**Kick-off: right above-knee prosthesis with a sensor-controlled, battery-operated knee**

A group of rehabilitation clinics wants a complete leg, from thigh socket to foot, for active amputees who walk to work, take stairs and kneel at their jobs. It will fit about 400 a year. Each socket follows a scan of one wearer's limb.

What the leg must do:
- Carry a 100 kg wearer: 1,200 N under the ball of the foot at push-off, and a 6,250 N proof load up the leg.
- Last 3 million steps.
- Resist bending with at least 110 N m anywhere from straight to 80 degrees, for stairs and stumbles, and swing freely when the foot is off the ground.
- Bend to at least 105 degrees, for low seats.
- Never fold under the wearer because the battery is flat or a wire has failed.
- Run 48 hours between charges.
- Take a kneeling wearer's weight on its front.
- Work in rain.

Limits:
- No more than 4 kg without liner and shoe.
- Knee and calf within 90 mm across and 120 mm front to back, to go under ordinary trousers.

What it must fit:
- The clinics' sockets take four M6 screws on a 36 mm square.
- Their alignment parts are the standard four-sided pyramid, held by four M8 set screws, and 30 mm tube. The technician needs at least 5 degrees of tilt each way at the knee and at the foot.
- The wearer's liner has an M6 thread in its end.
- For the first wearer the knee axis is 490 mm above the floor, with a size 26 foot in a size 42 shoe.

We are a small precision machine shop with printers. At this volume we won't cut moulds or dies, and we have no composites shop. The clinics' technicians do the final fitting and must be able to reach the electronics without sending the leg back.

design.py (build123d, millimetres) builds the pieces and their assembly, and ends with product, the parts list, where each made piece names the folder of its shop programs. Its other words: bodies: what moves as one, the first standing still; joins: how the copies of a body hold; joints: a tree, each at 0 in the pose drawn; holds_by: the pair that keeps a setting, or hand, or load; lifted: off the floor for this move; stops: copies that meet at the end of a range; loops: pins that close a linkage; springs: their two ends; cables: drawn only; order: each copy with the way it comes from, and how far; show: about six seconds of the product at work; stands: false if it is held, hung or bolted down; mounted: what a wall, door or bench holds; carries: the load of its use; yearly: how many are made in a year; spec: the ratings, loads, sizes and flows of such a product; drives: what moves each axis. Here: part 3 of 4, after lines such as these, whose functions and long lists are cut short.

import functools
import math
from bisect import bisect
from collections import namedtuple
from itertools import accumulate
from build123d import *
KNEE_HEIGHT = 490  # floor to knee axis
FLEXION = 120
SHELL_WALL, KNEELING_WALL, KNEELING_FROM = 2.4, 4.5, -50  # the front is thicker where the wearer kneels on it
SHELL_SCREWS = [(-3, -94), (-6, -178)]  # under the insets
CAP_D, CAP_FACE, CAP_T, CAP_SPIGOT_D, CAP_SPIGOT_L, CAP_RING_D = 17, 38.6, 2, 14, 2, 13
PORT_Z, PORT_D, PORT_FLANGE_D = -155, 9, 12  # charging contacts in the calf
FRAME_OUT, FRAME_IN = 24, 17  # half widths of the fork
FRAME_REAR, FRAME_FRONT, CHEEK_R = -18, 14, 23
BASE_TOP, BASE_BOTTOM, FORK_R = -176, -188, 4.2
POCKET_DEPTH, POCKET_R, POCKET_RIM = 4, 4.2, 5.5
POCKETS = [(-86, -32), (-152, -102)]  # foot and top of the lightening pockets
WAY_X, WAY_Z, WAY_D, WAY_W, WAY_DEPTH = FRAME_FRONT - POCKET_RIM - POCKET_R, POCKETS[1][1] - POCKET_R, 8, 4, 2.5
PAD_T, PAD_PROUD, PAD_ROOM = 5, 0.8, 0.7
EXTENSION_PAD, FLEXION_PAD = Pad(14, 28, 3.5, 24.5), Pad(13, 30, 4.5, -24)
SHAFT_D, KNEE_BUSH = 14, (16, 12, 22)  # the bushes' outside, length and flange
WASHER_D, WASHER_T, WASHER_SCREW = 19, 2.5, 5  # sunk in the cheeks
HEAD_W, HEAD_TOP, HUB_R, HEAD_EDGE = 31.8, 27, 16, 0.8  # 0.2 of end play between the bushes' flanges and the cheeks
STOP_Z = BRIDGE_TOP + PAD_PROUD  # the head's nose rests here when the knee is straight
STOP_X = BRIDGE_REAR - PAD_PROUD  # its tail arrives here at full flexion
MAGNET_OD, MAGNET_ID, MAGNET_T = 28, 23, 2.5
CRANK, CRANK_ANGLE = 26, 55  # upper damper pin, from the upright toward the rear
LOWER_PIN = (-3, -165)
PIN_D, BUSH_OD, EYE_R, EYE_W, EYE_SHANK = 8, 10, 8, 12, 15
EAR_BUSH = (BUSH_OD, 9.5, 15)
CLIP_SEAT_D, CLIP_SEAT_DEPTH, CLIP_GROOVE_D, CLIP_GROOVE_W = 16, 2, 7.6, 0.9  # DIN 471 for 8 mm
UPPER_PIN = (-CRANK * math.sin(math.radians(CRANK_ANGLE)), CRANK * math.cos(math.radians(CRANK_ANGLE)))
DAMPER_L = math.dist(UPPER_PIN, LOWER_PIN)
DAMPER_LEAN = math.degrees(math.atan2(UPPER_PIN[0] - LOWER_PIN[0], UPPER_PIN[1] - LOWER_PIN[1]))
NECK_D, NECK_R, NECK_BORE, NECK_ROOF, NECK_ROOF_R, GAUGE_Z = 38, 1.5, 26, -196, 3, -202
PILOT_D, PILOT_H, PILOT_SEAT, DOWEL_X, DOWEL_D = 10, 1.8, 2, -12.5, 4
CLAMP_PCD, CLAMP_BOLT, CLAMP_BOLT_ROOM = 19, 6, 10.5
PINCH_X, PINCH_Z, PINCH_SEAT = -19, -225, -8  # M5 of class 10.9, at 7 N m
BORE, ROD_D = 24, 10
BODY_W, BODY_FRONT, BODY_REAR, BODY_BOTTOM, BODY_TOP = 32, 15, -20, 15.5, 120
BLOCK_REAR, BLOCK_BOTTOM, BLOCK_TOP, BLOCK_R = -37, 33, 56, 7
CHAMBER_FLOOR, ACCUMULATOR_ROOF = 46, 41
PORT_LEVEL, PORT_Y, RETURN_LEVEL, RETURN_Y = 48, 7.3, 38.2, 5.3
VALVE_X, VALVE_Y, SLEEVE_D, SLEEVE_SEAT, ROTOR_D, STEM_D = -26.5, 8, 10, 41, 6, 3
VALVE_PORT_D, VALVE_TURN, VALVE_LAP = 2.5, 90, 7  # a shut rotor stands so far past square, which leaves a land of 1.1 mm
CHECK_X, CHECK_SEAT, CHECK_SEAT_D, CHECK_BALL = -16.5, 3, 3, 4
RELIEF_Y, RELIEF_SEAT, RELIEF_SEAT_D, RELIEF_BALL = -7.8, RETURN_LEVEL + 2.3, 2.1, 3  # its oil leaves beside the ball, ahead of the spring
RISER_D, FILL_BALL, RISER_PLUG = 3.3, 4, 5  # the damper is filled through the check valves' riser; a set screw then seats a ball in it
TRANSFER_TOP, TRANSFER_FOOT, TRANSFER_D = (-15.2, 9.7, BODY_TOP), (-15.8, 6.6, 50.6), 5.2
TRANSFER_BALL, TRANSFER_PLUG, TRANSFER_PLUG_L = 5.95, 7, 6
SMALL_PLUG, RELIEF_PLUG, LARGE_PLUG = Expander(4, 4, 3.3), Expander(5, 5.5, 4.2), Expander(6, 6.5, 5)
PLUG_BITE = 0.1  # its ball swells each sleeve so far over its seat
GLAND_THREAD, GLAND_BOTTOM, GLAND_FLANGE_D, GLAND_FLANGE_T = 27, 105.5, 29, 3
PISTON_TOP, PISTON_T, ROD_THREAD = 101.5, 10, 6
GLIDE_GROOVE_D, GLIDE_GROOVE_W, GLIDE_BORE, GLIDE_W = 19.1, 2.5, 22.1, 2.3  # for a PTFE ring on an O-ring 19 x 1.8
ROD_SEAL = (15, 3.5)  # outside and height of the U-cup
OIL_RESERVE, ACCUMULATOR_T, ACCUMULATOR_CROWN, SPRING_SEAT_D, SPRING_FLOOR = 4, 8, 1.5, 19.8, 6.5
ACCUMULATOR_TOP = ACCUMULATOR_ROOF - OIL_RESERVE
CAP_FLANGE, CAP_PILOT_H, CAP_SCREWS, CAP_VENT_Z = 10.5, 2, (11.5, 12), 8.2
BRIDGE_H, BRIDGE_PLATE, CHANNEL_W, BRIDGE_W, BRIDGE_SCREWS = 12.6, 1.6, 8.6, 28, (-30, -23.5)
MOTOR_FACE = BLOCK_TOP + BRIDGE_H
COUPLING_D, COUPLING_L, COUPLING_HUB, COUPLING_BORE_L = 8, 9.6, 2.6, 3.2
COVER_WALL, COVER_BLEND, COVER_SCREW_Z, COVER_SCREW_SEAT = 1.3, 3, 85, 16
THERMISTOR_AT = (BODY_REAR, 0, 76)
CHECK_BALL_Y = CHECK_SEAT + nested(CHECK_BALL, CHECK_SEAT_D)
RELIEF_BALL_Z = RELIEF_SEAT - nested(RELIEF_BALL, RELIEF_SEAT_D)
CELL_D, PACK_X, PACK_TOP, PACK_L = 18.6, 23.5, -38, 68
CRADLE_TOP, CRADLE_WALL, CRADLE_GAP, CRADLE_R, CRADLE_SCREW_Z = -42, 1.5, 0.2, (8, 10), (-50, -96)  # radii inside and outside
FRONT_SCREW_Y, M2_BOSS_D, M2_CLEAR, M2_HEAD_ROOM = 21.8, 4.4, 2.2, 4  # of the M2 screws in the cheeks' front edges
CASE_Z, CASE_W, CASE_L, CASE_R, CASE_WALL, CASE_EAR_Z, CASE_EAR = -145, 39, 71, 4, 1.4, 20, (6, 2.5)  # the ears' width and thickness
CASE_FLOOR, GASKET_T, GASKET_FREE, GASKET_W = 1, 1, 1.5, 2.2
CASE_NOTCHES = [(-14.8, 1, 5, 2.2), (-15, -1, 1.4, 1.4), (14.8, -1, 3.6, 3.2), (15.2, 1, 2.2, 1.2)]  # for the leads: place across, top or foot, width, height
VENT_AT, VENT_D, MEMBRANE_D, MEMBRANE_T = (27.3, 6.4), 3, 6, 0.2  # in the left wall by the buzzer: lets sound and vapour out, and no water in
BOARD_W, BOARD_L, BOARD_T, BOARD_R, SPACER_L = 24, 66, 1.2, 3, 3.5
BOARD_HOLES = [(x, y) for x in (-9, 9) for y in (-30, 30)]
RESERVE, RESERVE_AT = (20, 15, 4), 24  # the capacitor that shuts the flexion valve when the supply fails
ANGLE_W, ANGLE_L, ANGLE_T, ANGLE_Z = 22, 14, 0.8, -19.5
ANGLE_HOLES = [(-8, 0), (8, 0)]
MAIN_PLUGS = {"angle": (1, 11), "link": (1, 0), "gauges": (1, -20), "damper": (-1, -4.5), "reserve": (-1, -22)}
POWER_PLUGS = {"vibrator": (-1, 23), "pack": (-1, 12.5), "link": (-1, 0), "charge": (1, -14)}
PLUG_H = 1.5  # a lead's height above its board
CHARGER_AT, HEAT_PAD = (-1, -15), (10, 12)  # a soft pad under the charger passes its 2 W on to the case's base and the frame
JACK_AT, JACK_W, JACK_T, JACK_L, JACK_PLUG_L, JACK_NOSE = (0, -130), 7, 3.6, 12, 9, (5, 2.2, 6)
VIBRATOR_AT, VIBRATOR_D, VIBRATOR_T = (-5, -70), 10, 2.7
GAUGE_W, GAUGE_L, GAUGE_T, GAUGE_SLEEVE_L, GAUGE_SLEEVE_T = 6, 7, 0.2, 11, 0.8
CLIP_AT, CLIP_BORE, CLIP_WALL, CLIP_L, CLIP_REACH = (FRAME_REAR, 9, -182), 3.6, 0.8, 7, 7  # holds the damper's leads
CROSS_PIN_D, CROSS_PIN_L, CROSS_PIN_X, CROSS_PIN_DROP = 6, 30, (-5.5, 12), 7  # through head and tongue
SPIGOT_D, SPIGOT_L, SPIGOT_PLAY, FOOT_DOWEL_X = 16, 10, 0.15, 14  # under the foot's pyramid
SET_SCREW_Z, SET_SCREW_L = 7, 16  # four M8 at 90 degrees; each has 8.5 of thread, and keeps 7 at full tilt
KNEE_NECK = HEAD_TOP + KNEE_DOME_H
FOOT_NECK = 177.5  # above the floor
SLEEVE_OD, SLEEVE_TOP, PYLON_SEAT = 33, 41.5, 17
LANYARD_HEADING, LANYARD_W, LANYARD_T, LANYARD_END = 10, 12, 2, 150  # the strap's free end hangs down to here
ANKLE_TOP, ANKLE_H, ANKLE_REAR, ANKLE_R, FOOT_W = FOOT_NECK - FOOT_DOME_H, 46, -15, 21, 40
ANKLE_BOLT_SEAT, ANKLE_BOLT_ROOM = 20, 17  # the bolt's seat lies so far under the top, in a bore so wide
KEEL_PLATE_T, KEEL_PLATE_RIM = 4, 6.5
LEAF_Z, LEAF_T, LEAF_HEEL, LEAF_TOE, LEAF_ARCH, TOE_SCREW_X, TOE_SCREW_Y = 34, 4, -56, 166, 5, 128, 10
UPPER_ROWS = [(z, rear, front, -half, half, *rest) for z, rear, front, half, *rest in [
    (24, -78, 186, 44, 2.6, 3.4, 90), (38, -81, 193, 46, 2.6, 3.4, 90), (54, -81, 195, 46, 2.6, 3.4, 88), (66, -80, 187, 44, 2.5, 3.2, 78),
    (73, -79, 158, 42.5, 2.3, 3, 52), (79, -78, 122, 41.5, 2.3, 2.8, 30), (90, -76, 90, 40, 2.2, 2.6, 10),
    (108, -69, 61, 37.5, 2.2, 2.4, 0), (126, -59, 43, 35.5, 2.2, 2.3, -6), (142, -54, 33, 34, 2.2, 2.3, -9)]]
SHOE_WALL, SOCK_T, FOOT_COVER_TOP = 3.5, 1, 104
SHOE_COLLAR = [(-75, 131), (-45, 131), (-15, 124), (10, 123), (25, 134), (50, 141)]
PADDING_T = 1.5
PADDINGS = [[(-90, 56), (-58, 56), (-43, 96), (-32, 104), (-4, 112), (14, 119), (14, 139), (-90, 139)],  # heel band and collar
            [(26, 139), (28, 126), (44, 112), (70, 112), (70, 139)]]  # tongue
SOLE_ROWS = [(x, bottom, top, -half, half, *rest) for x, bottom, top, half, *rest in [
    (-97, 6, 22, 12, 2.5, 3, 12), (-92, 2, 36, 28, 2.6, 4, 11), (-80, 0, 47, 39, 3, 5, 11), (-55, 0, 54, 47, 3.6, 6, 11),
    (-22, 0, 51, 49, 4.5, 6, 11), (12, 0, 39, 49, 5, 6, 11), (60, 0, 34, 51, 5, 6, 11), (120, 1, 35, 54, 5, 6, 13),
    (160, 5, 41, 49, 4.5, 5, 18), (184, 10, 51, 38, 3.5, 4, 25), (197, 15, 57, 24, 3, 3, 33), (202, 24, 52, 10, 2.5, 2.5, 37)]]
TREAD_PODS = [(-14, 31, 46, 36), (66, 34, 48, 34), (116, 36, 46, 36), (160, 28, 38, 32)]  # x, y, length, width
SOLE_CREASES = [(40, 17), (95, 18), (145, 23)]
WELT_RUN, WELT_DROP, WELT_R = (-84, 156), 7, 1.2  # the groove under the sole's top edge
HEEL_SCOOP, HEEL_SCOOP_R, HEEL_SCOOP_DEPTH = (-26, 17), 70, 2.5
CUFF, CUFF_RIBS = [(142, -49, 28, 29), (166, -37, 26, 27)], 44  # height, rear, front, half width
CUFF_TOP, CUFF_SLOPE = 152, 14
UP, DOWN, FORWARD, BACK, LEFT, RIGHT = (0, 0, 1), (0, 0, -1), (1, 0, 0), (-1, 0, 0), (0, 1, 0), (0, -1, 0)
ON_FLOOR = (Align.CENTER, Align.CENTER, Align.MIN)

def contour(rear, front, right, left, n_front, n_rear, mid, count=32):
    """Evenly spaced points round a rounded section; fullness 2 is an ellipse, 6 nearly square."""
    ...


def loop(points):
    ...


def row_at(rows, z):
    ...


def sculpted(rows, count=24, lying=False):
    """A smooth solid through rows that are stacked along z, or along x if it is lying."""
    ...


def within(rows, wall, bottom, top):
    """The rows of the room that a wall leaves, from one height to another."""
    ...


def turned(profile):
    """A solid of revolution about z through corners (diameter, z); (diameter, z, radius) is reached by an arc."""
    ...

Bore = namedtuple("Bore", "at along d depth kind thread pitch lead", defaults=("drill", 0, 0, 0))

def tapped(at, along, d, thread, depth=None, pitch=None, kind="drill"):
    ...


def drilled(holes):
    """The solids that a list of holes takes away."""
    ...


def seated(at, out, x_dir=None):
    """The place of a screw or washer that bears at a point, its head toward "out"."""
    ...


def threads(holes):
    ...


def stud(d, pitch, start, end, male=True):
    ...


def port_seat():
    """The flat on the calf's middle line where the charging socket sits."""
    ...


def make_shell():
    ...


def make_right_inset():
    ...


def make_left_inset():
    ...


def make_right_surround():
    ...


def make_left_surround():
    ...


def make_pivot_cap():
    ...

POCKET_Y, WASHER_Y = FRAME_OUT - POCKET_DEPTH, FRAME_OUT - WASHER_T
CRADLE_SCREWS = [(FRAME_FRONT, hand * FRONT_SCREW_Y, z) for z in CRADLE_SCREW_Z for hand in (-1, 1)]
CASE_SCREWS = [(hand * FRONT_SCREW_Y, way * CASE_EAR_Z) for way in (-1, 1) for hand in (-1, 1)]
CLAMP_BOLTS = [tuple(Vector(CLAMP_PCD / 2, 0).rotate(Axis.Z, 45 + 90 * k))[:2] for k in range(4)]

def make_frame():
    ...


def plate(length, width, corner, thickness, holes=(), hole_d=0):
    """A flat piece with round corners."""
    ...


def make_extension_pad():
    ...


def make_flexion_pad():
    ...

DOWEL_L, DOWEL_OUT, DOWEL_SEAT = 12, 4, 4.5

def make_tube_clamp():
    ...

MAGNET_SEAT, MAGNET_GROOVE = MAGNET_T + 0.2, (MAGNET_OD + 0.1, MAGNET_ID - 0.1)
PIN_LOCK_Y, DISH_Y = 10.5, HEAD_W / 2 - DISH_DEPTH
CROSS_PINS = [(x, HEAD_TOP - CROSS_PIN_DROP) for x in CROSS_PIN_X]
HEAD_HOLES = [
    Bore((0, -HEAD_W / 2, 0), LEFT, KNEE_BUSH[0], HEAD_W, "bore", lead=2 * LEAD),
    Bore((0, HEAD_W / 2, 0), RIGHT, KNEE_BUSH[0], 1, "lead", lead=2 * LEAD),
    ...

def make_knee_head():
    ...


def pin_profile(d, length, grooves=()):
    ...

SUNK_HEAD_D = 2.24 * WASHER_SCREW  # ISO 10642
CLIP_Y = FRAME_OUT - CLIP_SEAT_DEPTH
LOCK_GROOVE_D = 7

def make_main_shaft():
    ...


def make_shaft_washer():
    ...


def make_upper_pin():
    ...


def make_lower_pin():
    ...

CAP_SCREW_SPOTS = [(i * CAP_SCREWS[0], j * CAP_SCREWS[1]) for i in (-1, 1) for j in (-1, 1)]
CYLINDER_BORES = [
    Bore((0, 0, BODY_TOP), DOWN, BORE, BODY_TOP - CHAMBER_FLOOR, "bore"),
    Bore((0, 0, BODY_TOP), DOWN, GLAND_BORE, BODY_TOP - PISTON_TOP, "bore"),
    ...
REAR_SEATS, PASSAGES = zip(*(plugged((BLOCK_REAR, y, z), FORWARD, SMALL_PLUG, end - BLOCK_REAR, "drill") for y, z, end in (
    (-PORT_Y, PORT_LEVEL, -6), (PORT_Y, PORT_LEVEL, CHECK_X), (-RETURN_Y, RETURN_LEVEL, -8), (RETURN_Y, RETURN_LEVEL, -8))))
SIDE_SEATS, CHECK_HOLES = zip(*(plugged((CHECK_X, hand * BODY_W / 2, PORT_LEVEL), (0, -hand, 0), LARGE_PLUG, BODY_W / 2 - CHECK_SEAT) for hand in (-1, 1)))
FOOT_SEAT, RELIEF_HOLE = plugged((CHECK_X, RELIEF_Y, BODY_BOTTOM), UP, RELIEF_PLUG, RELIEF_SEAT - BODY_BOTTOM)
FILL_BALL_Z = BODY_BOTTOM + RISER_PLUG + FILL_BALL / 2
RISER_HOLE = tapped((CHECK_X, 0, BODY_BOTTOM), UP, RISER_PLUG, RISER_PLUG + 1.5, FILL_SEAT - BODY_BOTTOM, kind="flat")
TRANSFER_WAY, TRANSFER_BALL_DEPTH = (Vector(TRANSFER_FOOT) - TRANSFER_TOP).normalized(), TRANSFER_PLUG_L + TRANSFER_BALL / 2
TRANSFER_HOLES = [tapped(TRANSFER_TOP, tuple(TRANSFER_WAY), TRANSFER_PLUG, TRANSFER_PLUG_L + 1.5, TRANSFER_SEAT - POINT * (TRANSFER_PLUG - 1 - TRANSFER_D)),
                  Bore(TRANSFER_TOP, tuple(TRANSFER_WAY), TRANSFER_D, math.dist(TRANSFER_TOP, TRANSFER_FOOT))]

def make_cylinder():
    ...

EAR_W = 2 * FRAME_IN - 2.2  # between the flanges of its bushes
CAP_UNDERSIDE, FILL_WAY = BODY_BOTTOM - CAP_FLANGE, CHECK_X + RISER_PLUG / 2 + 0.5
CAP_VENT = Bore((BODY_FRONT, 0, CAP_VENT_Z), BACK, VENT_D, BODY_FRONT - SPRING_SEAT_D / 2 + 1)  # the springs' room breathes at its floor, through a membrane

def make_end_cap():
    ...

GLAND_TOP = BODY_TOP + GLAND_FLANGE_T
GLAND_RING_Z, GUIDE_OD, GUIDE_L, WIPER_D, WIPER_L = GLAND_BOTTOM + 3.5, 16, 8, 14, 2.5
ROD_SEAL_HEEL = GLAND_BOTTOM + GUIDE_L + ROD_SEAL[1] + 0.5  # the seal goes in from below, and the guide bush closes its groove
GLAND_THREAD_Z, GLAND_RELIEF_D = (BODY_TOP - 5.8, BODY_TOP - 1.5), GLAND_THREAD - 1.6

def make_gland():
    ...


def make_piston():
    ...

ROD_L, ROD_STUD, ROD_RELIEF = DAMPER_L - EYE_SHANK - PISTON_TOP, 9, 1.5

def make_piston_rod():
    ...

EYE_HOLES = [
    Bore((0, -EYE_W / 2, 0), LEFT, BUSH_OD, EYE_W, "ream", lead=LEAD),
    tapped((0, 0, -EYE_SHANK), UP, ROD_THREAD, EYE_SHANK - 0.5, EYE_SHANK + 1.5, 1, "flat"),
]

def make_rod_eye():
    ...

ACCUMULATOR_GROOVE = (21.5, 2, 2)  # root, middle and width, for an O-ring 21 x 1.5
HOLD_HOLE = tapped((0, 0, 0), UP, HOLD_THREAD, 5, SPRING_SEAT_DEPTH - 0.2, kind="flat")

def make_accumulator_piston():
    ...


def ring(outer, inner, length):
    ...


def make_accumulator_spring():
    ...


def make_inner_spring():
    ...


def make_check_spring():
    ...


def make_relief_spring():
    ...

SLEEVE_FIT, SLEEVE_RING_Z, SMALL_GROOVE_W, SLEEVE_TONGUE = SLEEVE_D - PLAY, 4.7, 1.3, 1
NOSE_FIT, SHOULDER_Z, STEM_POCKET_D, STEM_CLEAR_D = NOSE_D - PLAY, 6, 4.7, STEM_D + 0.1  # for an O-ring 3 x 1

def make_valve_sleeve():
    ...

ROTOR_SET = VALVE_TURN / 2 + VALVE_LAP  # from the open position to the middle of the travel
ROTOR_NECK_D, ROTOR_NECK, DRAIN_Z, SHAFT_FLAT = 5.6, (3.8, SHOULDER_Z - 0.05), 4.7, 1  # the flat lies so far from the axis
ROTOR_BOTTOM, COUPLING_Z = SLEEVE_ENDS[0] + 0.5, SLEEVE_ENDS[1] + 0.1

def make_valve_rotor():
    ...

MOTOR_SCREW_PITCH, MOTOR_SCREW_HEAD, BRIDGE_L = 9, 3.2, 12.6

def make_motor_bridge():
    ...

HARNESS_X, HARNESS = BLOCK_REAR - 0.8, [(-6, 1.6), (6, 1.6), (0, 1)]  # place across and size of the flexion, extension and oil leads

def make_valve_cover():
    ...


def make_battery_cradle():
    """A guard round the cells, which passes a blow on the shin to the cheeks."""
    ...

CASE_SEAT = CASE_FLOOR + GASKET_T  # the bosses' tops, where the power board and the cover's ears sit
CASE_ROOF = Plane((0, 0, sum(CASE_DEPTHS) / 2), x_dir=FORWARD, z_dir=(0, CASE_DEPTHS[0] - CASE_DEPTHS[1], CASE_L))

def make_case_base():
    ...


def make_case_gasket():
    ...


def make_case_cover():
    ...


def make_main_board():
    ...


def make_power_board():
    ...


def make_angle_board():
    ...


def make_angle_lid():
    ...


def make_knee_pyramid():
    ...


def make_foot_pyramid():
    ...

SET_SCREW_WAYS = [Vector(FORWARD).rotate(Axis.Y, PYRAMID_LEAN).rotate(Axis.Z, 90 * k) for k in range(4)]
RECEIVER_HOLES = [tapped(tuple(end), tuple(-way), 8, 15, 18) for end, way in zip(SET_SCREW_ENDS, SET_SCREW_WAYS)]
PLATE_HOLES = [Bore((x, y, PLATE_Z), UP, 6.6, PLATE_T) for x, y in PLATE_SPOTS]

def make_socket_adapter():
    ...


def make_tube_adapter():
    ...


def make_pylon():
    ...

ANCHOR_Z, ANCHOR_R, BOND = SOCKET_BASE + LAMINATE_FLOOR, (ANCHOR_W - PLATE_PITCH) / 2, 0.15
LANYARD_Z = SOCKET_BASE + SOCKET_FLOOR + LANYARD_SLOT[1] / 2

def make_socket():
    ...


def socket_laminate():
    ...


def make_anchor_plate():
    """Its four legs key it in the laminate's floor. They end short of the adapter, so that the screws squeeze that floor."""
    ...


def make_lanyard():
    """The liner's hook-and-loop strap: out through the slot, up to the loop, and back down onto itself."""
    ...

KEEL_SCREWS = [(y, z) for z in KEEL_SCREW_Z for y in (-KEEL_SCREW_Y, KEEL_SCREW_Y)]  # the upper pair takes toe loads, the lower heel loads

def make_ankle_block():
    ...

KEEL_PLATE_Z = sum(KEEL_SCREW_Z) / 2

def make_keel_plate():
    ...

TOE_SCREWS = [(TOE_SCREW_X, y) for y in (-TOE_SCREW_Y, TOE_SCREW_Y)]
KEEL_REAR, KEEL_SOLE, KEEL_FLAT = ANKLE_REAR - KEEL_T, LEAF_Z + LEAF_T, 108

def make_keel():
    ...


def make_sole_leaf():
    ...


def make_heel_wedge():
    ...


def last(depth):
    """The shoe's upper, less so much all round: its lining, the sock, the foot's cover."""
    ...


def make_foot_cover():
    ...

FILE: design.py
def make_sock():
    def cuff(ribbed):
        sections = []
        for z, rear, front, half in CUFF:
            t = SOCK_T + 0.6 if not ribbed else 0
            points = contour(rear + t, front - t, t - half, half - t, 2.2, 2.3, -9, 2 * CUFF_RIBS if ribbed else 32)
            if ribbed:
                points = [p + (p - Vector(-9, 0)).normalized() * (0.9 if k % 2 else -0.3) for k, p in enumerate(points)]
            sections.append(loop([Vector(p.X, p.Y, z) for p in points]))
        return Solid.make_loft(sections, ruled=True)

    with BuildPart() as sock:
        add(last(SHOE_WALL))
        add(cuff(True))
        add(last(SHOE_WALL + SOCK_T), mode=Mode.SUBTRACT)
        add(cuff(False), mode=Mode.SUBTRACT)
        split(bisect_by=Plane((0, 0, CUFF_TOP), z_dir=Vector(UP).rotate(Axis.Y, CUFF_SLOPE)), keep=Keep.BOTTOM)
    return sock.part


def make_shoe_upper():
    with BuildPart() as upper:
        add(last(0))
        padded = sculpted(within(UPPER_ROWS, -PADDING_T, 50, 141), 16)
        for corners in PADDINGS:
            add(padded & Solid.extrude(Face(Wire.make_polygon([(x, -60, z) for x, z in corners])), (0, 120, 0)))
        with BuildSketch(Plane.XZ):
            with BuildLine():
                Spline(*SHOE_COLLAR)
                Polyline(SHOE_COLLAR[-1], (SHOE_COLLAR[-1][0], 200), (SHOE_COLLAR[0][0], 200), SHOE_COLLAR[0])
            make_face()
        extrude(amount=60, both=True, mode=Mode.SUBTRACT)
        add(last(SHOE_WALL), mode=Mode.SUBTRACT)
    return upper.part


def sole_y(x, z):
    """Half the sole's width at a place on its side wall, above its widest line."""
    _, _, top, _, half, fullness, _, mid = row_at(SOLE_ROWS, x)
    return half * (1 - (abs(z - mid) / (top - mid)) ** fullness) ** (1 / fullness)


def make_shoe_sole():
    with BuildPart() as sole:
        add(sculpted(SOLE_ROWS, 26, lying=True))
        add(last(0), mode=Mode.SUBTRACT)
        for x, y, length, width in TREAD_PODS:  # a groove round each pod of the tread
            with BuildSketch(Plane.XY.offset(-1)):
                with Locations((x, y), (x, -y)):
                    SlotOverall(length, width)
                    SlotOverall(length - 7, width - 7, mode=Mode.SUBTRACT)
            extrude(amount=row_at(SOLE_ROWS, x)[1] + 7, mode=Mode.SUBTRACT)
        for x, z in SOLE_CREASES:  # slanted creases in both side walls
            for hand in (-1, 1):
                with Locations(Plane((x, hand * (row_at(SOLE_ROWS, x)[4] + 3.5), z), z_dir=(1, 0, -0.35))):
                    add(turned([(0, -30), (1, -30), (1, 30, 80), (0, 30)]), mode=Mode.SUBTRACT)
        for hand in (-1, 1):
            spots = [(x, row_at(SOLE_ROWS, x)[2] - WELT_DROP) for x in range(WELT_RUN[0], WELT_RUN[1] + 1, 10)]
            welt = Edge.make_spline([Vector(x, hand * sole_y(x, z), z) for x, z in spots])
            add(Solid.sweep(Face(Wire.make_circle(WELT_R, Plane(welt @ 0, z_dir=welt % 0))), Wire([welt])), mode=Mode.SUBTRACT)
            x, z = HEEL_SCOOP
            with Locations((x, hand * (sole_y(x, z) + HEEL_SCOOP_R - HEEL_SCOOP_DEPTH), z)):
                Sphere(HEEL_SCOOP_R, mode=Mode.SUBTRACT)
    return sole.part


# ================================================================ standard parts and bought units
CAP_HEADS = {2: (3.8, 1.5), 2.5: (4.5, 2), 3: (5.5, 2.5), 5: (8.5, 4), 6: (10, 5), 10: (16, 8)}  # ISO 4762: head, key


def keyed(profile, key, depth):
    """A turned screw with a hexagon socket in its top."""
    with BuildPart() as screw:
        add(turned(profile))
        with BuildSketch(Plane.XY.offset(profile[-1][1])):
            RegularPolygon(key / 2, 6, major_radius=False)
        extrude(amount=-depth, mode=Mode.SUBTRACT)
    return screw.part


def shank(d, length):
    edge = min(0.12 * d, 0.6)
    return [(0, -length), (d - 2 * edge, -length), (d, edge - length), (d, 0)]


def cap_screw(d, length):
    head, key = CAP_HEADS[d]
    return keyed([*shank(d, length), (head, 0), (head, 0.9 * d), (head - 0.2 * d, d), (0, d)], key, d / 2)


def button_screw(length):
    return keyed([*shank(6, length), (10.5, 0), (10.5, 0.5), (5, 3.3, 6), (0, 3.3)], 4, 2)


def countersunk_screw(d, length, head):
    return keyed([*shank(d, length)[:3], (d, (d - head) / 2), (head, 0), (0, 0)], 0.6 * d, 0.4 * d)


def set_screw(d, length):
    return keyed([*shank(d, length), (0, 0)], d / 2, 0.39 * length)


def expander(plug):
    """As set: its ball lies under the rim of its sleeve, whose top is z = 0."""
    ball, sunk, over = plug.d - 1.2, 0.3, plug.d + PLUG_BITE
    return turned([(0, -plug.length), (plug.d - 0.2, -plug.length), (over, 0.3 - plug.length), (over, 0), (ball, 0), (ball, -sunk - ball / 3), (0, -sunk, 0.55 * ball)])


def lock_nut():
    with BuildPart() as nut:
        with BuildSketch():
            RegularPolygon(4, 6, major_radius=False)
        extrude(amount=4.7)
        Cylinder(3.6, 6.2, align=ON_FLOOR)
        Hole(2.5)
    return nut.part


def dowel(d, length):
    return turned([(across, z + length / 2) for across, z in pin_profile(d, length)])


def o_ring(bore, cord):
    return Torus((bore + cord) / 2, cord / 2)


def circlip():
    with BuildPart() as clip:
        with BuildSketch():
            with Locations((0, 0.3)):
                Circle(CLIP_GROOVE_D / 2 + 1.2)
            Rectangle(6.6, CLIP_GROOVE_D / 2 + 2.4, align=(Align.CENTER, Align.MAX))
            Circle(CLIP_GROOVE_D / 2, mode=Mode.SUBTRACT)
            Rectangle(1.8, CLIP_GROOVE_D, align=(Align.CENTER, Align.MAX), mode=Mode.SUBTRACT)
            with Locations((-2.1, -5.2), (2.1, -5.2)):
                Circle(0.6, mode=Mode.SUBTRACT)
        extrude(amount=0.8)
    return clip.part


def flanged_bush(bore, outer, length, flange):
    wall = (outer - bore) / 2
    return turned([(bore, wall - length), (outer - 0.4, wall - length), (outer, wall + 0.6 - length), (outer, 0), (flange, 0), (flange, wall), (bore, wall)])


def lip_seal(d, outer, length):
    return turned([(d + 1, 0), (outer, 0), (outer, length), (d, length), (d, length - 0.6)])


def u_cup(d, outer, height):
    """As fitted: its heel on z = 0, its lips below."""
    middle = (d + outer) / 2
    return turned([(d + 0.2, 0), (d, -0.8 * height), (d + 0.6, -height), (middle - 1, -height), (middle, -height / 2),
                   (middle + 1, -height), (outer - 0.6, -height), (outer, -0.8 * height), (outer - 0.2, 0)])


def piston_ring():
    with BuildPart() as band:
        add(ring(BORE, GLIDE_BORE, GLIDE_W))
        with BuildSketch(Plane.YZ):  # a step cut, whose tongues the oil presses together
            Polygon((-2, 0), (-1.9, 0), (-1.9, GLIDE_W / 2 - 0.05), (2, GLIDE_W / 2 - 0.05), (2, GLIDE_W), (1.9, GLIDE_W), (1.9, GLIDE_W / 2), (-2, GLIDE_W / 2), align=None)
        extrude(amount=BORE, dir=FORWARD, mode=Mode.SUBTRACT)
    return band.part


COUPLING_SCREW_Z = (COUPLING_HUB / 2, COUPLING_L - COUPLING_HUB / 2)
COUPLING_HOLES = [tapped((-COUPLING_D / 2, 0, z), FORWARD, 2, (COUPLING_D - STEM_D) / 2 + 0.5, (COUPLING_D - STEM_D) / 2 + 0.5, kind="flat") for z in COUPLING_SCREW_Z]


def coupling():
    with BuildPart() as oldham:  # two hubs and the disc that floats between them, drawn as one
        Cylinder(COUPLING_D / 2, COUPLING_L, align=ON_FLOOR)
        add(drilled([Bore((0, 0, 0), UP, STEM_D, COUPLING_BORE_L, "flat"), Bore((0, 0, COUPLING_L), DOWN, STEM_D, COUPLING_BORE_L, "flat")]), mode=Mode.SUBTRACT)
        add(drilled(COUPLING_HOLES), mode=Mode.SUBTRACT)
    return oldham.part


def lead_clip():
    with BuildPart() as clip:  # the screw's axis is z, the leads run along y
        with BuildSketch(Plane.XZ):
            with Locations((CLIP_REACH, CLIP_BORE / 2 + CLIP_WALL)):
                Circle(CLIP_BORE / 2 + CLIP_WALL)
            with Locations((-CLIP_L / 2, 0)):
                Rectangle(CLIP_REACH + CLIP_L / 2, 2 * CLIP_WALL, align=(Align.MIN, Align.MIN))
            with Locations((CLIP_REACH, CLIP_BORE / 2 + CLIP_WALL)):
                Circle(CLIP_BORE / 2, mode=Mode.SUBTRACT)
        extrude(amount=CLIP_L / 2, both=True)
        Hole(1.6)
    return clip.part


GEAR_MOTOR_MICRO_W = 12  # width
GEAR_MOTOR_MICRO_H = 10  # thickness over the flats
GEAR_MOTOR_MICRO_GEARS = 9  # gearbox length
GEAR_MOTOR_MICRO_CAN = 15  # motor length behind the gearbox
GEAR_MOTOR_MICRO_BACK = 32  # length behind the front, terminals or encoder included
GEAR_MOTOR_MICRO_SHAFT = 3  # shaft diameter
GEAR_MOTOR_MICRO_FLAT = 2.5  # shaft over its flat
GEAR_MOTOR_MICRO_SHAFT_L = 5  # shaft length from the front
GEAR_MOTOR_MICRO_BOSS = 4  # boss round the shaft, diameter
GEAR_MOTOR_MICRO_BOSS_H = 0.8  # boss height
GEAR_MOTOR_MICRO_APART = 9  # the two M1.6 threads, centre to centre
GEAR_MOTOR_MICRO_ENCODER = 12  # width of the encoder's board, 0 without


def make_gear_motor_micro_motor():
    end = -GEAR_MOTOR_MICRO_GEARS - GEAR_MOTOR_MICRO_CAN
    top = Align.CENTER, Align.CENTER, Align.MAX
    with BuildPart() as motor:
        Box(GEAR_MOTOR_MICRO_W, GEAR_MOTOR_MICRO_H, 1.5, align=top)  # front plate
        with Locations((0, 0, -GEAR_MOTOR_MICRO_GEARS + 1)):
            Box(GEAR_MOTOR_MICRO_W, GEAR_MOTOR_MICRO_H, 1, align=top)
        with Locations((GEAR_MOTOR_MICRO_W / 2 - 1.1, 1.1 - GEAR_MOTOR_MICRO_H / 2, -0.5), (1.1 - GEAR_MOTOR_MICRO_W / 2, GEAR_MOTOR_MICRO_H / 2 - 1.1, -0.5)):
            Cylinder(1, GEAR_MOTOR_MICRO_GEARS - 1, align=top)  # posts between the plates
        with Locations((-1.8, -1.8, 0.8 - GEAR_MOTOR_MICRO_GEARS)):
            Cylinder(2.9, 3.2, align=(Align.CENTER, Align.CENTER, Align.MIN))  # a middle gear
        Cylinder(GEAR_MOTOR_MICRO_BOSS / 2, GEAR_MOTOR_MICRO_BOSS_H, align=(Align.CENTER, Align.CENTER, Align.MIN))
        Cylinder(GEAR_MOTOR_MICRO_SHAFT / 2 + 0.03, 4, mode=Mode.SUBTRACT)
        with Locations((-GEAR_MOTOR_MICRO_APART / 2, 0, 0), (GEAR_MOTOR_MICRO_APART / 2, 0, 0)):
            Cylinder(0.8, 4, mode=Mode.SUBTRACT)
        with BuildSketch(Plane.XY.offset(-GEAR_MOTOR_MICRO_GEARS)):
            Circle(GEAR_MOTOR_MICRO_W / 2)
            Rectangle(GEAR_MOTOR_MICRO_W + 1, GEAR_MOTOR_MICRO_H, mode=Mode.INTERSECT)
        extrude(amount=-GEAR_MOTOR_MICRO_CAN)
        with Locations((0, 0, end)):
            Cylinder(2.5, 1, align=top)  # rear bearing
        with Locations((-4, 0, end), (4, 0, end)):
            Box(0.4, 1.8, 3, align=top)  # terminals
        if GEAR_MOTOR_MICRO_ENCODER:
            with Locations((0, 0, end - 2)):
                Box(GEAR_MOTOR_MICRO_ENCODER, GEAR_MOTOR_MICRO_H, 1, align=top)
                Cylinder(0.5, 4, align=top)
            with Locations((0, 0, -GEAR_MOTOR_MICRO_BACK)):
                Cylinder(3.8, 3, align=(Align.CENTER, Align.CENTER, Align.MIN))  # magnet on the motor's rear shaft
    return motor.part


def make_gear_motor_micro_shaft():
    with BuildPart() as shaft:
        with Locations((0, 0, -4.5)):
            Cylinder(GEAR_MOTOR_MICRO_SHAFT / 2, GEAR_MOTOR_MICRO_SHAFT_L + 4.5, align=(Align.CENTER, Align.CENTER, Align.MIN))
        with Locations((0, GEAR_MOTOR_MICRO_FLAT - GEAR_MOTOR_MICRO_SHAFT / 2, GEAR_MOTOR_MICRO_BOSS_H + 0.2)):
            Box(GEAR_MOTOR_MICRO_SHAFT, GEAR_MOTOR_MICRO_SHAFT, GEAR_MOTOR_MICRO_SHAFT_L, align=(Align.CENTER, Align.MIN, Align.MIN), mode=Mode.SUBTRACT)
        with BuildSketch(Plane.XY.offset(-4.5)):
            Circle(3.3)
            with PolarLocations(3.5, 22):
                Rectangle(0.9, 0.5)  # teeth of the last gear
        extrude(amount=2.8)
    return shaft.part


def battery_pack():
    with BuildPart() as pack:  # two cells and their protection in a sleeve
        with BuildSketch():
            SlotCenterToCenter(CELL_D, CELL_D, rotation=90)
        extrude(amount=PACK_L)
        fillet(pack.faces().filter_by(Axis.Z).edges(), 1)
    return pack.part


def charging_socket():
    with BuildPart() as port:
        add(turned([(0, -6), (PORT_D, -6), (PORT_D, 0), (PORT_FLANGE_D, 0), (PORT_FLANGE_D, 0.9), (0, 0.9)]))
        with BuildSketch(Plane.XY.offset(0.9)):  # parts the ring contact from the middle one
            Circle(3)
            Circle(1.5, mode=Mode.SUBTRACT)
        extrude(amount=-0.4, mode=Mode.SUBTRACT)
    return port.part


def charging_jack():
    with BuildPart() as jack:  # its mouth is on z = 0
        add(plate(JACK_W, JACK_T, 0.6, JACK_L))
        add(plate(*JACK_NOSE[:2], 0.6, JACK_NOSE[2]), mode=Mode.SUBTRACT)
    return jack.part


def charging_plug():
    with BuildPart() as grip:
        add(plate(*JACK_NOSE[:2], 0.6, JACK_NOSE[2]))
        with Locations((0, 0, -JACK_PLUG_L)):
            add(plate(JACK_W, JACK_T - 0.4, 0.6, JACK_PLUG_L))
    return grip.part


def strain_gauge():
    with BuildPart() as gauge:
        with BuildSketch():
            Circle(NECK_D / 2 + GAUGE_T)
            Circle(NECK_D / 2, mode=Mode.SUBTRACT)
            Rectangle(NECK_D, GAUGE_W, align=(Align.MIN, Align.CENTER), mode=Mode.INTERSECT)
        extrude(amount=GAUGE_L / 2, both=True)
    return gauge.part


def gauge_sleeve():
    with BuildPart() as sleeve:  # shrunk on over the gauges, its adhesive seals them and their leads
        add(ring(NECK_D + 2 * GAUGE_SLEEVE_T, NECK_D, GAUGE_SLEEVE_L).moved(Pos(0, 0, -GAUGE_SLEEVE_L / 2)))
        with PolarLocations(0, 2):
            add(strain_gauge(), mode=Mode.SUBTRACT)
    return sleeve.part


# ================================================================ places
KNEE = Pos(0, 0, KNEE_HEIGHT)
DAMPER = KNEE * Pos(LOWER_PIN[0], 0, LOWER_PIN[1]) * Rot(0, DAMPER_LEAN, 0)
KNEE_ADAPTER, FOOT_ADAPTER = KNEE * Pos(0, 0, KNEE_NECK), Pos(0, 0, FOOT_NECK)
HANDS = (-1, 1)  # right, left
VALVES = [DAMPER * Pos(VALVE_X, hand * VALVE_Y, PORT_LEVEL) for hand in HANDS]  # flexion, extension
MOTOR_Z, STOP_SCREW_L, COUPLING_SCREW_L = MOTOR_FACE - PORT_LEVEL, 4, 3


def beside(x, y, z, hand):
    """A place on the right or left of the knee, y from its middle, facing out."""
    return KNEE * seated((x, hand * y, z), (0, hand, 0), (-hand, 0, 0))


def mouth(hole):
    return seated(hole.at, -Vector(hole.along))


CASE = KNEE * seated((FRAME_FRONT, 0, CASE_Z), FORWARD, LEFT)
POWER_BOARD = CASE * Pos(0, 0, CASE_SEAT)
MAIN_BOARD = POWER_BOARD * Pos(0, 0, BOARD_T + SPACER_L) * Rot(0, 0, 180)
RESERVE_PLACE = CASE * CASE_ROOF.location * Pos(0, RESERVE_AT, -CASE_WALL - RESERVE[2])
CLIP = KNEE * seated(CLIP_AT, BACK, LEFT)
ANGLE_BOARD = beside(0, POCKET_Y, ANGLE_Z, -1)
JACK_Y = POCKET_Y + JACK_T / 2
JACK = KNEE * Pos(JACK_AT[0], JACK_Y, JACK_AT[1])

if __name__ == "__main__":
    assembly = Compound(children=[
        KNEE * make_socket(),  # Socket-1
        KNEE * socket_laminate(),  # Socket laminate-1
        KNEE * make_lanyard(),  # Lanyard-1
        KNEE * seated((0, 0, LANYARD_Z - LANYARD_T / 2), DOWN) * button_screw(10),  # Lanyard screw-1
        KNEE * Pos(0, 0, ANCHOR_Z) * make_anchor_plate(),  # Anchor plate-1
        KNEE_ADAPTER * make_socket_adapter(),  # Socket adapter-1
        *[KNEE_ADAPTER * mouth(hole) * button_screw(16) for hole in PLATE_HOLES],  # Socket screw
        *[place * mouth(hole) * set_screw(8, SET_SCREW_L) for place in (KNEE_ADAPTER, FOOT_ADAPTER) for hole in RECEIVER_HOLES],  # Alignment screw
        KNEE_ADAPTER * make_knee_pyramid(),  # Knee pyramid-1
        KNEE * make_knee_head(),  # Knee head-1
        *[beside(x, -CROSS_PIN_L / 2, z, 1) * dowel(CROSS_PIN_D, CROSS_PIN_L) for x, z in CROSS_PINS],  # Cross pin
        *[beside(0, HEAD_W / 2, 0, hand) * flanged_bush(SHAFT_D, *KNEE_BUSH) for hand in HANDS],  # Knee bush
        beside(0, HEAD_W / 2 - MAGNET_SEAT, 0, -1) * ring(MAGNET_OD, MAGNET_ID, MAGNET_T),  # Angle magnet-1
        beside(UPPER_PIN[0], 0, UPPER_PIN[1], 1) * make_upper_pin(),  # Upper pin-1
        KNEE * Pos(UPPER_PIN[0], PIN_LOCK_Y, UPPER_PIN[1] + LOCK_GROOVE_D / 2 + 5) * set_screw(4, 5),  # Pin lock screw-1
        KNEE * make_frame(),  # Frame-1
        beside(0, 0, 0, 1) * make_main_shaft(),  # Main shaft-1
        *[beside(0, WASHER_Y, 0, hand) * make_shaft_washer() for hand in HANDS],  # Shaft washer
        *[beside(0, FRAME_OUT, 0, hand) * countersunk_screw(WASHER_SCREW, 10, SUNK_HEAD_D) for hand in HANDS],  # Shaft screw
        KNEE * Pos(EXTENSION_PAD.at, 0, STOP_Z - PAD_T) * make_extension_pad(),  # Extension pad-1
        KNEE * seated((STOP_X + PAD_T, 0, FLEXION_PAD.at), BACK, UP) * make_flexion_pad(),  # Flexion pad-1
        beside(LOWER_PIN[0], 0, LOWER_PIN[1], 1) * make_lower_pin(),  # Lower pin-1
        *[beside(LOWER_PIN[0], CLIP_Y + 0.05, LOWER_PIN[1], hand) * circlip() for hand in HANDS],  # Circlip
        KNEE * make_tube_clamp(),  # Tube clamp-1
        KNEE * Pos(DOWEL_X, 0, BASE_BOTTOM - DOWEL_OUT) * dowel(DOWEL_D, DOWEL_L),  # Dowel-1
        *[KNEE * seated((x, y, NECK_ROOF), DOWN) * cap_screw(CLAMP_BOLT, 20) for x, y in CLAMP_BOLTS],  # Clamp bolt
        KNEE * seated((PINCH_X, PINCH_SEAT, PINCH_Z), RIGHT) * cap_screw(5, 20),  # Pinch screw-1
        *[KNEE * Pos(0, 0, GAUGE_Z) * Rot(0, 0, turn) * strain_gauge() for turn in (0, 180)],  # Strain gauge
        KNEE * Pos(0, 0, GAUGE_Z) * gauge_sleeve(),  # Gauge sleeve-1
        DAMPER * make_cylinder(),  # Cylinder-1
        DAMPER * make_end_cap(),  # End cap-1
        *[DAMPER * seated((x, y, CAP_UNDERSIDE), DOWN) * cap_screw(3, 20) for x, y in CAP_SCREW_SPOTS],  # End cap screw
        *[DAMPER * seated((0, hand * EAR_W / 2, 0), (0, hand, 0)) * flanged_bush(PIN_D, *EAR_BUSH) for hand in HANDS],  # Flanged bush
        DAMPER * make_gland(),  # Gland-1
        DAMPER * Pos(0, 0, GLAND_BOTTOM) * ring(GUIDE_OD, ROD_D, GUIDE_L),  # Guide bush-1
        DAMPER * Pos(0, 0, ROD_SEAL_HEEL) * u_cup(ROD_D, *ROD_SEAL),  # Rod seal-1
        DAMPER * Pos(0, 0, GLAND_TOP - WIPER_L) * lip_seal(ROD_D, WIPER_D, WIPER_L),  # Wiper-1
        DAMPER * Pos(0, 0, GLAND_RING_Z) * o_ring(21, 2),  # Gland seal-1
        DAMPER * Pos(0, 0, PISTON_TOP - PISTON_T / 2) * o_ring(19, 1.8),  # Bore seal-1
        DAMPER * Pos(0, 0, PISTON_TOP - (PISTON_T + GLIDE_W) / 2) * piston_ring(),  # Piston ring-1
        DAMPER * Pos(0, 0, ACCUMULATOR_TOP - ACCUMULATOR_T + ACCUMULATOR_GROOVE[1]) * o_ring(21, 1.5),  # Accumulator seal-1
        DAMPER * Pos(0, 0, PISTON_TOP - PISTON_T) * make_piston(),  # Piston-1
        DAMPER * Pos(0, 0, PISTON_TOP) * make_piston_rod(),  # Piston rod-1
        DAMPER * Pos(0, 0, DAMPER_L) * make_rod_eye(),  # Rod eye-1
        DAMPER * seated((0, -EYE_W / 2, DAMPER_L), LEFT) * ring(BUSH_OD, PIN_D, EYE_W),  # Eye bush-1
        DAMPER * Pos(0, 0, ACCUMULATOR_TOP - ACCUMULATOR_T) * make_accumulator_piston(),  # Accumulator piston-1
        DAMPER * Pos(0, 0, SPRING_FLOOR) * make_accumulator_spring(),  # Accumulator spring-1
        DAMPER * Pos(0, 0, SPRING_FLOOR) * make_inner_spring(),  # Inner spring-1
        *[DAMPER * Pos(CHECK_X, hand * CHECK_BALL_Y, PORT_LEVEL) * Sphere(CHECK_BALL / 2) for hand in HANDS],  # Check ball
        *[DAMPER * seated((CHECK_X, hand * (BODY_W / 2 - LARGE_PLUG.length), PORT_LEVEL), (0, -hand, 0)) * make_check_spring() for hand in HANDS],  # Check spring
        DAMPER * Pos(CHECK_X, RELIEF_Y, RELIEF_BALL_Z) * Sphere(RELIEF_BALL / 2),  # Relief ball-1
        DAMPER * Pos(CHECK_X, RELIEF_Y, BODY_BOTTOM + RELIEF_PLUG.length) * make_relief_spring(),  # Relief spring-1
        DAMPER * mouth(FOOT_SEAT) * expander(RELIEF_PLUG),  # Relief plug-1
        DAMPER * Pos(CHECK_X, 0, FILL_BALL_Z) * Sphere(FILL_BALL / 2),  # Fill ball-1
        DAMPER * mouth(RISER_HOLE) * set_screw(RISER_PLUG, RISER_PLUG),  # Riser plug-1
        *[DAMPER * mouth(hole) * expander(SMALL_PLUG) for hole in REAR_SEATS],  # Small plug
        *[DAMPER * mouth(hole) * expander(LARGE_PLUG) for hole in SIDE_SEATS],  # Large plug
        DAMPER * Pos(TRANSFER_WAY * TRANSFER_BALL_DEPTH + TRANSFER_TOP) * Sphere(TRANSFER_BALL / 2),  # Transfer ball-1
        DAMPER * mouth(TRANSFER_HOLES[0]) * set_screw(TRANSFER_PLUG, TRANSFER_PLUG_L),  # Transfer plug-1
        *[valve * make_valve_sleeve() for valve in VALVES],  # Valve sleeve
        *[valve * Pos(0, 0, SLEEVE_RING_Z) * o_ring(8, 1) for valve in VALVES],  # Sleeve seal
        *[valve * Pos(0, 0, -SLEEVE_RING_Z) * o_ring(7, 1) for valve in VALVES],  # Nose seal
        *[valve * Rot(0, 0, -ROTOR_SET) * make_valve_rotor() for valve in VALVES],  # Valve rotor
        *[valve * Pos(0, 0, SHOULDER_Z + SMALL_GROOVE_W / 2) * o_ring(STEM_D, 1) for valve in VALVES],  # Stem seal
        *[valve * Pos(0, 0, COUPLING_Z) * coupling() for valve in VALVES],  # Coupling
        *[valve * seated((-SHAFT_FLAT - STOP_SCREW_L, 0, COUPLING_Z + COUPLING_SCREW_Z[0]), BACK) * set_screw(2, STOP_SCREW_L) for valve in VALVES],  # Rotor screw
        *[valve * seated((-SHAFT_FLAT - COUPLING_SCREW_L, 0, COUPLING_Z + COUPLING_SCREW_Z[1]), BACK) * set_screw(2, COUPLING_SCREW_L) for valve in VALVES],  # Coupling screw
        *[valve * seated((0, 0, MOTOR_Z), DOWN, FORWARD) * make_gear_motor_micro_motor() for valve in VALVES],  # Valve motor
        *[valve * seated((0, 0, MOTOR_Z), DOWN, RIGHT) * make_gear_motor_micro_shaft() for valve in VALVES],  # Valve motor shaft
        *[valve * seated((way * MOTOR_SCREW_PITCH / 2, 0, MOTOR_Z - BRIDGE_PLATE), DOWN) * countersunk_screw(1.6, 3, MOTOR_SCREW_HEAD) for valve in VALVES for way in (-1, 1)],  # Motor screw
        DAMPER * make_motor_bridge(),  # Motor bridge-1
        *[DAMPER * seated((x, 0, BLOCK_BOTTOM), DOWN) * cap_screw(3, 30) for x in BRIDGE_SCREWS],  # Bridge screw
        DAMPER * seated(THERMISTOR_AT, FORWARD) * Cylinder(1.45, 5, align=ON_FLOOR),  # Oil thermistor-1
        DAMPER * make_valve_cover(),  # Valve cover-1
        DAMPER * seated((BODY_REAR - COVER_SCREW_SEAT, 0, COVER_SCREW_Z), BACK) * cap_screw(2.5, 20),  # Cover screw-1
        KNEE * make_battery_cradle(),  # Battery cradle-1
        *[KNEE * seated((x + CRADLE_WALL, y, z), FORWARD) * cap_screw(2, 5) for x, y, z in CRADLE_SCREWS],  # Cradle screw
        KNEE * Pos(PACK_X, 0, PACK_TOP - PACK_L) * battery_pack(),  # Battery pack-1
        CASE * make_case_base(),  # Case base-1

        CASE * Pos(0, 0, CASE_FLOOR) * make_case_gasket(),  # Case gasket-1
        CASE * make_case_cover(),  # Case cover-1
        *[place * Cylinder(MEMBRANE_D / 2, MEMBRANE_T, align=ON_FLOOR) for place in (CASE * seated((CASE_W / 2, *VENT_AT), FORWARD), DAMPER * mouth(CAP_VENT))],  # Vent membrane
        *[CASE * Pos(x, y, CASE_SEAT + CASE_EAR[1]) * cap_screw(2, 8) for x, y in CASE_SCREWS],  # Case screw
        MAIN_BOARD * make_main_board(),  # Main board-1
        POWER_BOARD * make_power_board(),  # Power board-1
        CASE * Pos(*CHARGER_AT, CASE_FLOOR) * plate(*HEAT_PAD, 1, CASE_SEAT - CASE_FLOOR),  # Heat pad-1
        *[POWER_BOARD * Pos(x, y, BOARD_T) * ring(4, M2_CLEAR, SPACER_L) for x, y in BOARD_HOLES],  # Board spacer
        *[MAIN_BOARD * Pos(x, y, BOARD_T) * cap_screw(2, 8) for x, y in BOARD_HOLES],  # Board screw
        RESERVE_PLACE * plate(*RESERVE[:2], 1, RESERVE[2]),  # Reserve capacitor-1
        ANGLE_BOARD * make_angle_board(),  # Angle board-1
        *[ANGLE_BOARD * Pos(x, y, ANGLE_T) * cap_screw(2, 3) for x, y in ANGLE_HOLES],  # Angle board screw
        ANGLE_BOARD * Pos(0, 0, POCKET_DEPTH) * make_angle_lid(),  # Angle lid-1
        beside(VIBRATOR_AT[0], POCKET_Y, VIBRATOR_AT[1], -1) * Cylinder(VIBRATOR_D / 2, VIBRATOR_T, align=ON_FLOOR),  # Vibrator-1
        CLIP * lead_clip(),  # Lead clip-1
        CLIP * Pos(0, 0, 2 * CLIP_WALL) * cap_screw(3, 6),  # Clip screw-1
        KNEE * make_shell(),  # Shell-1
        *[beside(x, FRAME_OUT + SHELL_WALL, z, hand) * cap_screw(3, 8) for hand in HANDS for x, z in SHELL_SCREWS],  # Shell screw
        KNEE * port_seat().location * charging_socket(),  # Charging socket-1
        JACK * charging_jack(),  # Charging jack-1
        JACK * charging_plug(),  # Charging plug-1
        KNEE * make_right_inset(),  # Right inset-1
        KNEE * make_left_inset(),  # Left inset-1
        KNEE * make_right_surround(),  # Right surround-1
        KNEE * make_left_surround(),  # Left surround-1
        *[beside(0, CAP_FACE - CAP_T, 0, hand) * make_pivot_cap() for hand in HANDS],  # Pivot cap
        FOOT_ADAPTER * Pos(0, 0, PYLON_SEAT) * make_pylon(),  # Pylon-1
        FOOT_ADAPTER * make_tube_adapter(),  # Tube adapter-1
        FOOT_ADAPTER * make_foot_pyramid(),  # Foot pyramid-1
        Pos(0, 0, ANKLE_TOP) * make_ankle_block(),  # Ankle block-1
        seated((0, 0, ANKLE_TOP - ANKLE_BOLT_SEAT), DOWN) * cap_screw(10, 20),  # Foot bolt-1
        Pos(FOOT_DOWEL_X, 0, ANKLE_TOP + DOWEL_OUT - DOWEL_L) * dowel(DOWEL_D, DOWEL_L),  # Dowel-2
        make_keel(),  # Keel-1
        seated((KEEL_REAR, 0, KEEL_PLATE_Z), BACK, LEFT) * make_keel_plate(),  # Keel plate-1
        make_sole_leaf(),  # Sole leaf-1
        make_heel_wedge(),  # Heel wedge-1
        *[seated((KEEL_REAR - KEEL_PLATE_T, y, z), BACK) * button_screw(25) for y, z in KEEL_SCREWS],  # Keel screw
        *[seated((x, y, LEAF_Z), DOWN) * countersunk_screw(5, 16, SUNK_HEAD_D) for x, y in TOE_SCREWS],  # Toe screw
        *[Pos(x, y, KEEL_SOLE + LEAF_T) * lock_nut() for x, y in TOE_SCREWS],  # Toe nut
        make_foot_cover(),  # Foot cover-1
        make_sock(),  # Sock-1
        make_shoe_upper(),  # Shoe upper-1
        make_shoe_sole(),  # Shoe sole-1
    ])


# ================================================================ product
def copies(name, *numbers):
    return [f"{name}-{n}" for n in numbers or (1,)]


def spot(place, *point):
    return list((place * Pos(*point)).position)


def way(place, *direction):
    return list((place * Pos(*direction)).position - place.position)


def made(folder, material, finish, **more):
    return {"folder": folder, "material": material, "finish": finish, **more}


def unit(name, material, finish, grams, **more):
    return {"bought": name, "material": material, "finish": finish, "grams": grams, **more}


def put(what, come_from=None, travel=None, **more):
    step = {"put": [what] if isinstance(what, str) else what, **more}
    return {**step, "from": list(come_from), "travel": travel} if come_from else step


def both_sides(name, travel, count=1):
    """Two steps: the right side's copies, then the left side's."""
    return [put(copies(name, *range(1 + k * count, 1 + (k + 1) * count)), come_from, travel) for k, come_from in enumerate((RIGHT, LEFT))]


def lead(d, *points, colour="black"):
    return {"d": d, "finish": f"{colour} rubber", "through": list(points)}


def on_shank(x, y, z, *direction):
    return ["shank", spot(KNEE, x, y, z), *([list(direction)] if direction else [])]


def on_damper(x, y, z, *direction):
    return ["damper", spot(DAMPER, x, y, z), *([way(DAMPER, *direction)] if direction else [])]


def in_case(x, y, z, *direction):
    return ["shank", spot(CASE, x, y, z), *([way(CASE, *direction)] if direction else [])]


def plug(card, name, entering=True, pin=0):
    """A lead's end in its socket on a board; pin: how far from the socket's middle."""
    edge, along = (MAIN_PLUGS if card is MAIN_BOARD else POWER_PLUGS)[name]
    return ["shank", spot(card, edge * BOARD_W / 2, along + pin, BOARD_T + PLUG_H), way(card, -edge if entering else edge, 0, 0)]


def notch(n, across=0, above=0):
    """A lead's place as it enters the case; above: how far from the notch's middle."""
    x, end, _, height = CASE_NOTCHES[n]
    return [in_case(x + across, end * (CASE_L / 2 + out), CASE_FLOOR + GASKET_FREE + height / 2 + above, 0, -end, 0) for out in (0.5, -CASE_R)]


def trunk(outer, left):
    """A lane through the clip, under the frame's base and up into the case."""
    x, y, z = CLIP_AT[0] - CLIP_BORE / 2 - CLIP_WALL - outer, CLIP_AT[1] + CLIP_REACH + left, BASE_BOTTOM - 5 - outer
    return [on_shank(x, y, CLIP_AT[2] + CLIP_L / 2, *DOWN), on_shank(x, y, CLIP_AT[2] - CLIP_L / 2, *DOWN), on_shank(-12, 20.5 + left, z), on_shank(0, 21.5 + left, z),
            on_shank(10, 20.3 + left, z - 0.5), *notch(2, left, outer)]


def down_the_damper(n):
    """From the valve cover's floor down behind the valve block, then in a bow that lets the damper rock."""
    y = HARNESS[n][0]
    return [on_damper(HARNESS_X, y, BLOCK_TOP, *DOWN), on_damper(HARNESS_X - 0.3, y, BLOCK_BOTTOM + 1, *DOWN),
            on_damper(-33, y / 2 - 7, 16), on_damper(-27, y / 3, 5 + y / 3)]


def valve_lead(n):
    """From a motor's encoder board, down behind it."""
    y = HARNESS[n][0]
    return [on_damper(-33.3, y, MOTOR_FACE + 26.5, *DOWN), on_damper(-34.3, y, 84), on_damper(-35.3, y, 67), *down_the_damper(n)]


def through_the_cheek(x, out, inner, z):
    """A lane for a thin lead from the right cheek's upper pocket: down the groove, in through the hole and forward to the case."""
    y = WAY_DEPTH - FRAME_OUT - out
    return [on_shank(WAY_X + x, y, POCKETS[0][0] + 4, *DOWN), on_shank(WAY_X + x, y, POCKETS[1][1] + 1, *DOWN), on_shank(WAY_X + x, -POCKET_Y + 1, z + 0.4, *LEFT),
            on_shank(WAY_X + x + 4, inner, z, *FORWARD), on_shank(FRAME_FRONT, inner, z, *FORWARD)]


def from_the_jack(k):
    """A lane for one pole: up the left cheek's pocket, in through the hole, forward to the case and down its left side."""
    y, z = CASE_NOTCHES[3][0] + k, WAY_Z - 0.2
    return [on_shank(JACK_AT[0] + k, JACK_Y, JACK_AT[1] + JACK_L, *UP), on_shank(WAY_X - 1 + k, JACK_Y, z - 3.3, *UP), on_shank(WAY_X - 1 + k, POCKET_Y - 1.5, z, *RIGHT),
            on_shank(WAY_X + 2.5, y, z, *FORWARD), on_shank(FRAME_FRONT, y, z, *FORWARD), *notch(3, k), in_case(y + 1.2, 20, 3.1), in_case(y + 1.2, -8, 3.4, 0, -1, 0)]


def damper_at(flexion):
    """The damper's lean and length at a knee angle."""
    x, z = -CRANK * math.sin(math.radians(CRANK_ANGLE + flexion)) - LOWER_PIN[0], CRANK * math.cos(math.radians(CRANK_ANGLE + flexion)) - LOWER_PIN[1]
    return math.degrees(math.atan2(x, z)), math.hypot(x, z)


def stored(flexion):
    """How far the rod's volume moves the accumulator's piston."""
    return round((damper_at(flexion)[1] - DAMPER_L) * (ROD_D / BORE) ** 2, 1)


ALLOY, ADAPTER_STEEL, BRONZE = "aluminium 7075-T6", "stainless steel 420", "phosphor bronze"
SHELL_GREY, INSET_GREY, BLACK_ANODISED = "#696c72 paint", "#4b4c51 paint", "#1e1e20 anodised aluminium"
MOTOR = "N20 gear motor, 6 V, 300 rpm, with encoder and a short shaft, 3 x 5"
LANYARD = "hook-and-loop lanyard strap 12 mm, with its M6 liner screw"
CARBON_FOOT, SHOE = "carbon spring foot with cover, size 26, for 100 kg", "slip-on shoe, size 42"
BUSH_STRIP = "mild steel strip with sintered bronze and PTFE lining"
ALONG, BELOW, BEHIND, AHEAD, TRANSFER_OUT = (way(DAMPER, *direction) for direction in (UP, DOWN, BACK, FORWARD, -TRANSFER_WAY))
OPEN, SHUT = VALVE_TURN / 2, -VALVE_TURN / 2
# The metering grooves begin to open 21 degrees from shut, the ports at 48. In stance a degree changes the flow by 8 %;
# the controller always comes to a setting from the open side, and trims it by the knee's speed.
YIELDING, CUSHION, SWINGING = SHUT + 33, SHUT + 51, SHUT + 62
STROKE = DAMPER_L - damper_at(FLEXION)[1]
ACCUMULATOR_RANGE = [BODY_BOTTOM + CAP_PILOT_H + ACCUMULATOR_T - ACCUMULATOR_TOP, ACCUMULATOR_ROOF - ACCUMULATOR_TOP]
SWING = 62  # peak flexion in walking


def alignment_screw(n):
    return put(f"Alignment screw-{n}", tuple(SET_SCREW_WAYS[(n - 1) % 4]), 20)


def valve_steps(n):
    return [{"group": f"valve {n}", "steps": [
        put(f"Valve sleeve-{n}"), put(f"Stem seal-{n}", BELOW, 20), put(f"Valve rotor-{n}", BELOW, 25), put(f"Sleeve seal-{n}", BELOW, 20), put(f"Nose seal-{n}", BELOW, 10),
        put(f"Coupling-{n}", ALONG, 8), put(f"Rotor screw-{n}", BEHIND, 10)]}, put(f"@valve {n}", BELOW, 20), put(f"Coupling screw-{n}", BEHIND, 10)]


product = {
    "name": "Above-knee prosthesis with a sensor-controlled hydraulic knee",
    "yearly": 400,
    "pieces": {
        "Socket": made("socket", "resin", "#b7aec2 plastic"),
        "Anchor plate": made("anchor_plate", ALLOY, "aluminium"),
        "Socket adapter": made("socket_adapter", ADAPTER_STEEL, "stainless steel"),
        "Knee pyramid": made("knee_pyramid", ADAPTER_STEEL, "stainless steel"),
        "Knee head": made("knee_head", ALLOY, "aluminium", threads=threads(HEAD_HOLES)),
        "Upper pin": made("upper_pin", ADAPTER_STEEL, "stainless steel"),
        "Frame": made("frame", ALLOY, BLACK_ANODISED),
        "Main shaft": made("main_shaft", ADAPTER_STEEL, "stainless steel"),
        "Shaft washer": made("shaft_washer", "stainless steel 303", "stainless steel"),
        "Extension pad": made("extension_pad", "TPU", "black rubber"),
        "Flexion pad": made("flexion_pad", "TPU", "black rubber"),
        "Lower pin": made("lower_pin", ADAPTER_STEEL, "stainless steel"),
        "Tube clamp": made("tube_clamp", ALLOY, "#5c5f66 anodised aluminium"),
        "Cylinder": made("cylinder", ALLOY, "aluminium", threads=threads(CYLINDER_BORES)),
        "End cap": made("end_cap", ALLOY, "aluminium"),
        "Gland": made("gland", ALLOY, "aluminium", threads=[stud(GLAND_THREAD, 1, *GLAND_THREAD_Z)]),
        "Piston": made("piston", BRONZE, "bronze", threads=[stud(ROD_THREAD, 1, 0, PISTON_T, male=False)]),
        "Piston rod": made("piston_rod", "alloy steel 42CrMo4", "chrome",
                           threads=[stud(ROD_THREAD, 1, -ROD_STUD, -ROD_RELIEF), stud(ROD_THREAD, 1, ROD_L + ROD_RELIEF, ROD_L + ROD_STUD)]),
        "Rod eye": made("rod_eye", ALLOY, BLACK_ANODISED, threads=threads(EYE_HOLES)),
        "Accumulator piston": made("accumulator_piston", ALLOY, "aluminium", threads=threads([HOLD_HOLE])),
        "Accumulator spring": made("accumulator_spring", "spring steel", "zinc steel"),
        "Inner spring": made("inner_spring", "spring steel", "zinc steel"),
        "Check spring": made("check_spring", "stainless steel 304", "steel"),
        "Relief spring": made("relief_spring", "spring steel", "steel"),
        "Valve sleeve": made("valve_sleeve", "stainless steel 303", "stainless steel"),
        "Valve rotor": made("valve_rotor", BRONZE, "bronze"),
        "Motor bridge": made("motor_bridge", ALLOY, "aluminium"),
        "Valve cover": made("valve_cover", "ABS", "#e4e4e2 paint"),
        "Battery cradle": made("battery_cradle", "aluminium 6061-T6", BLACK_ANODISED),
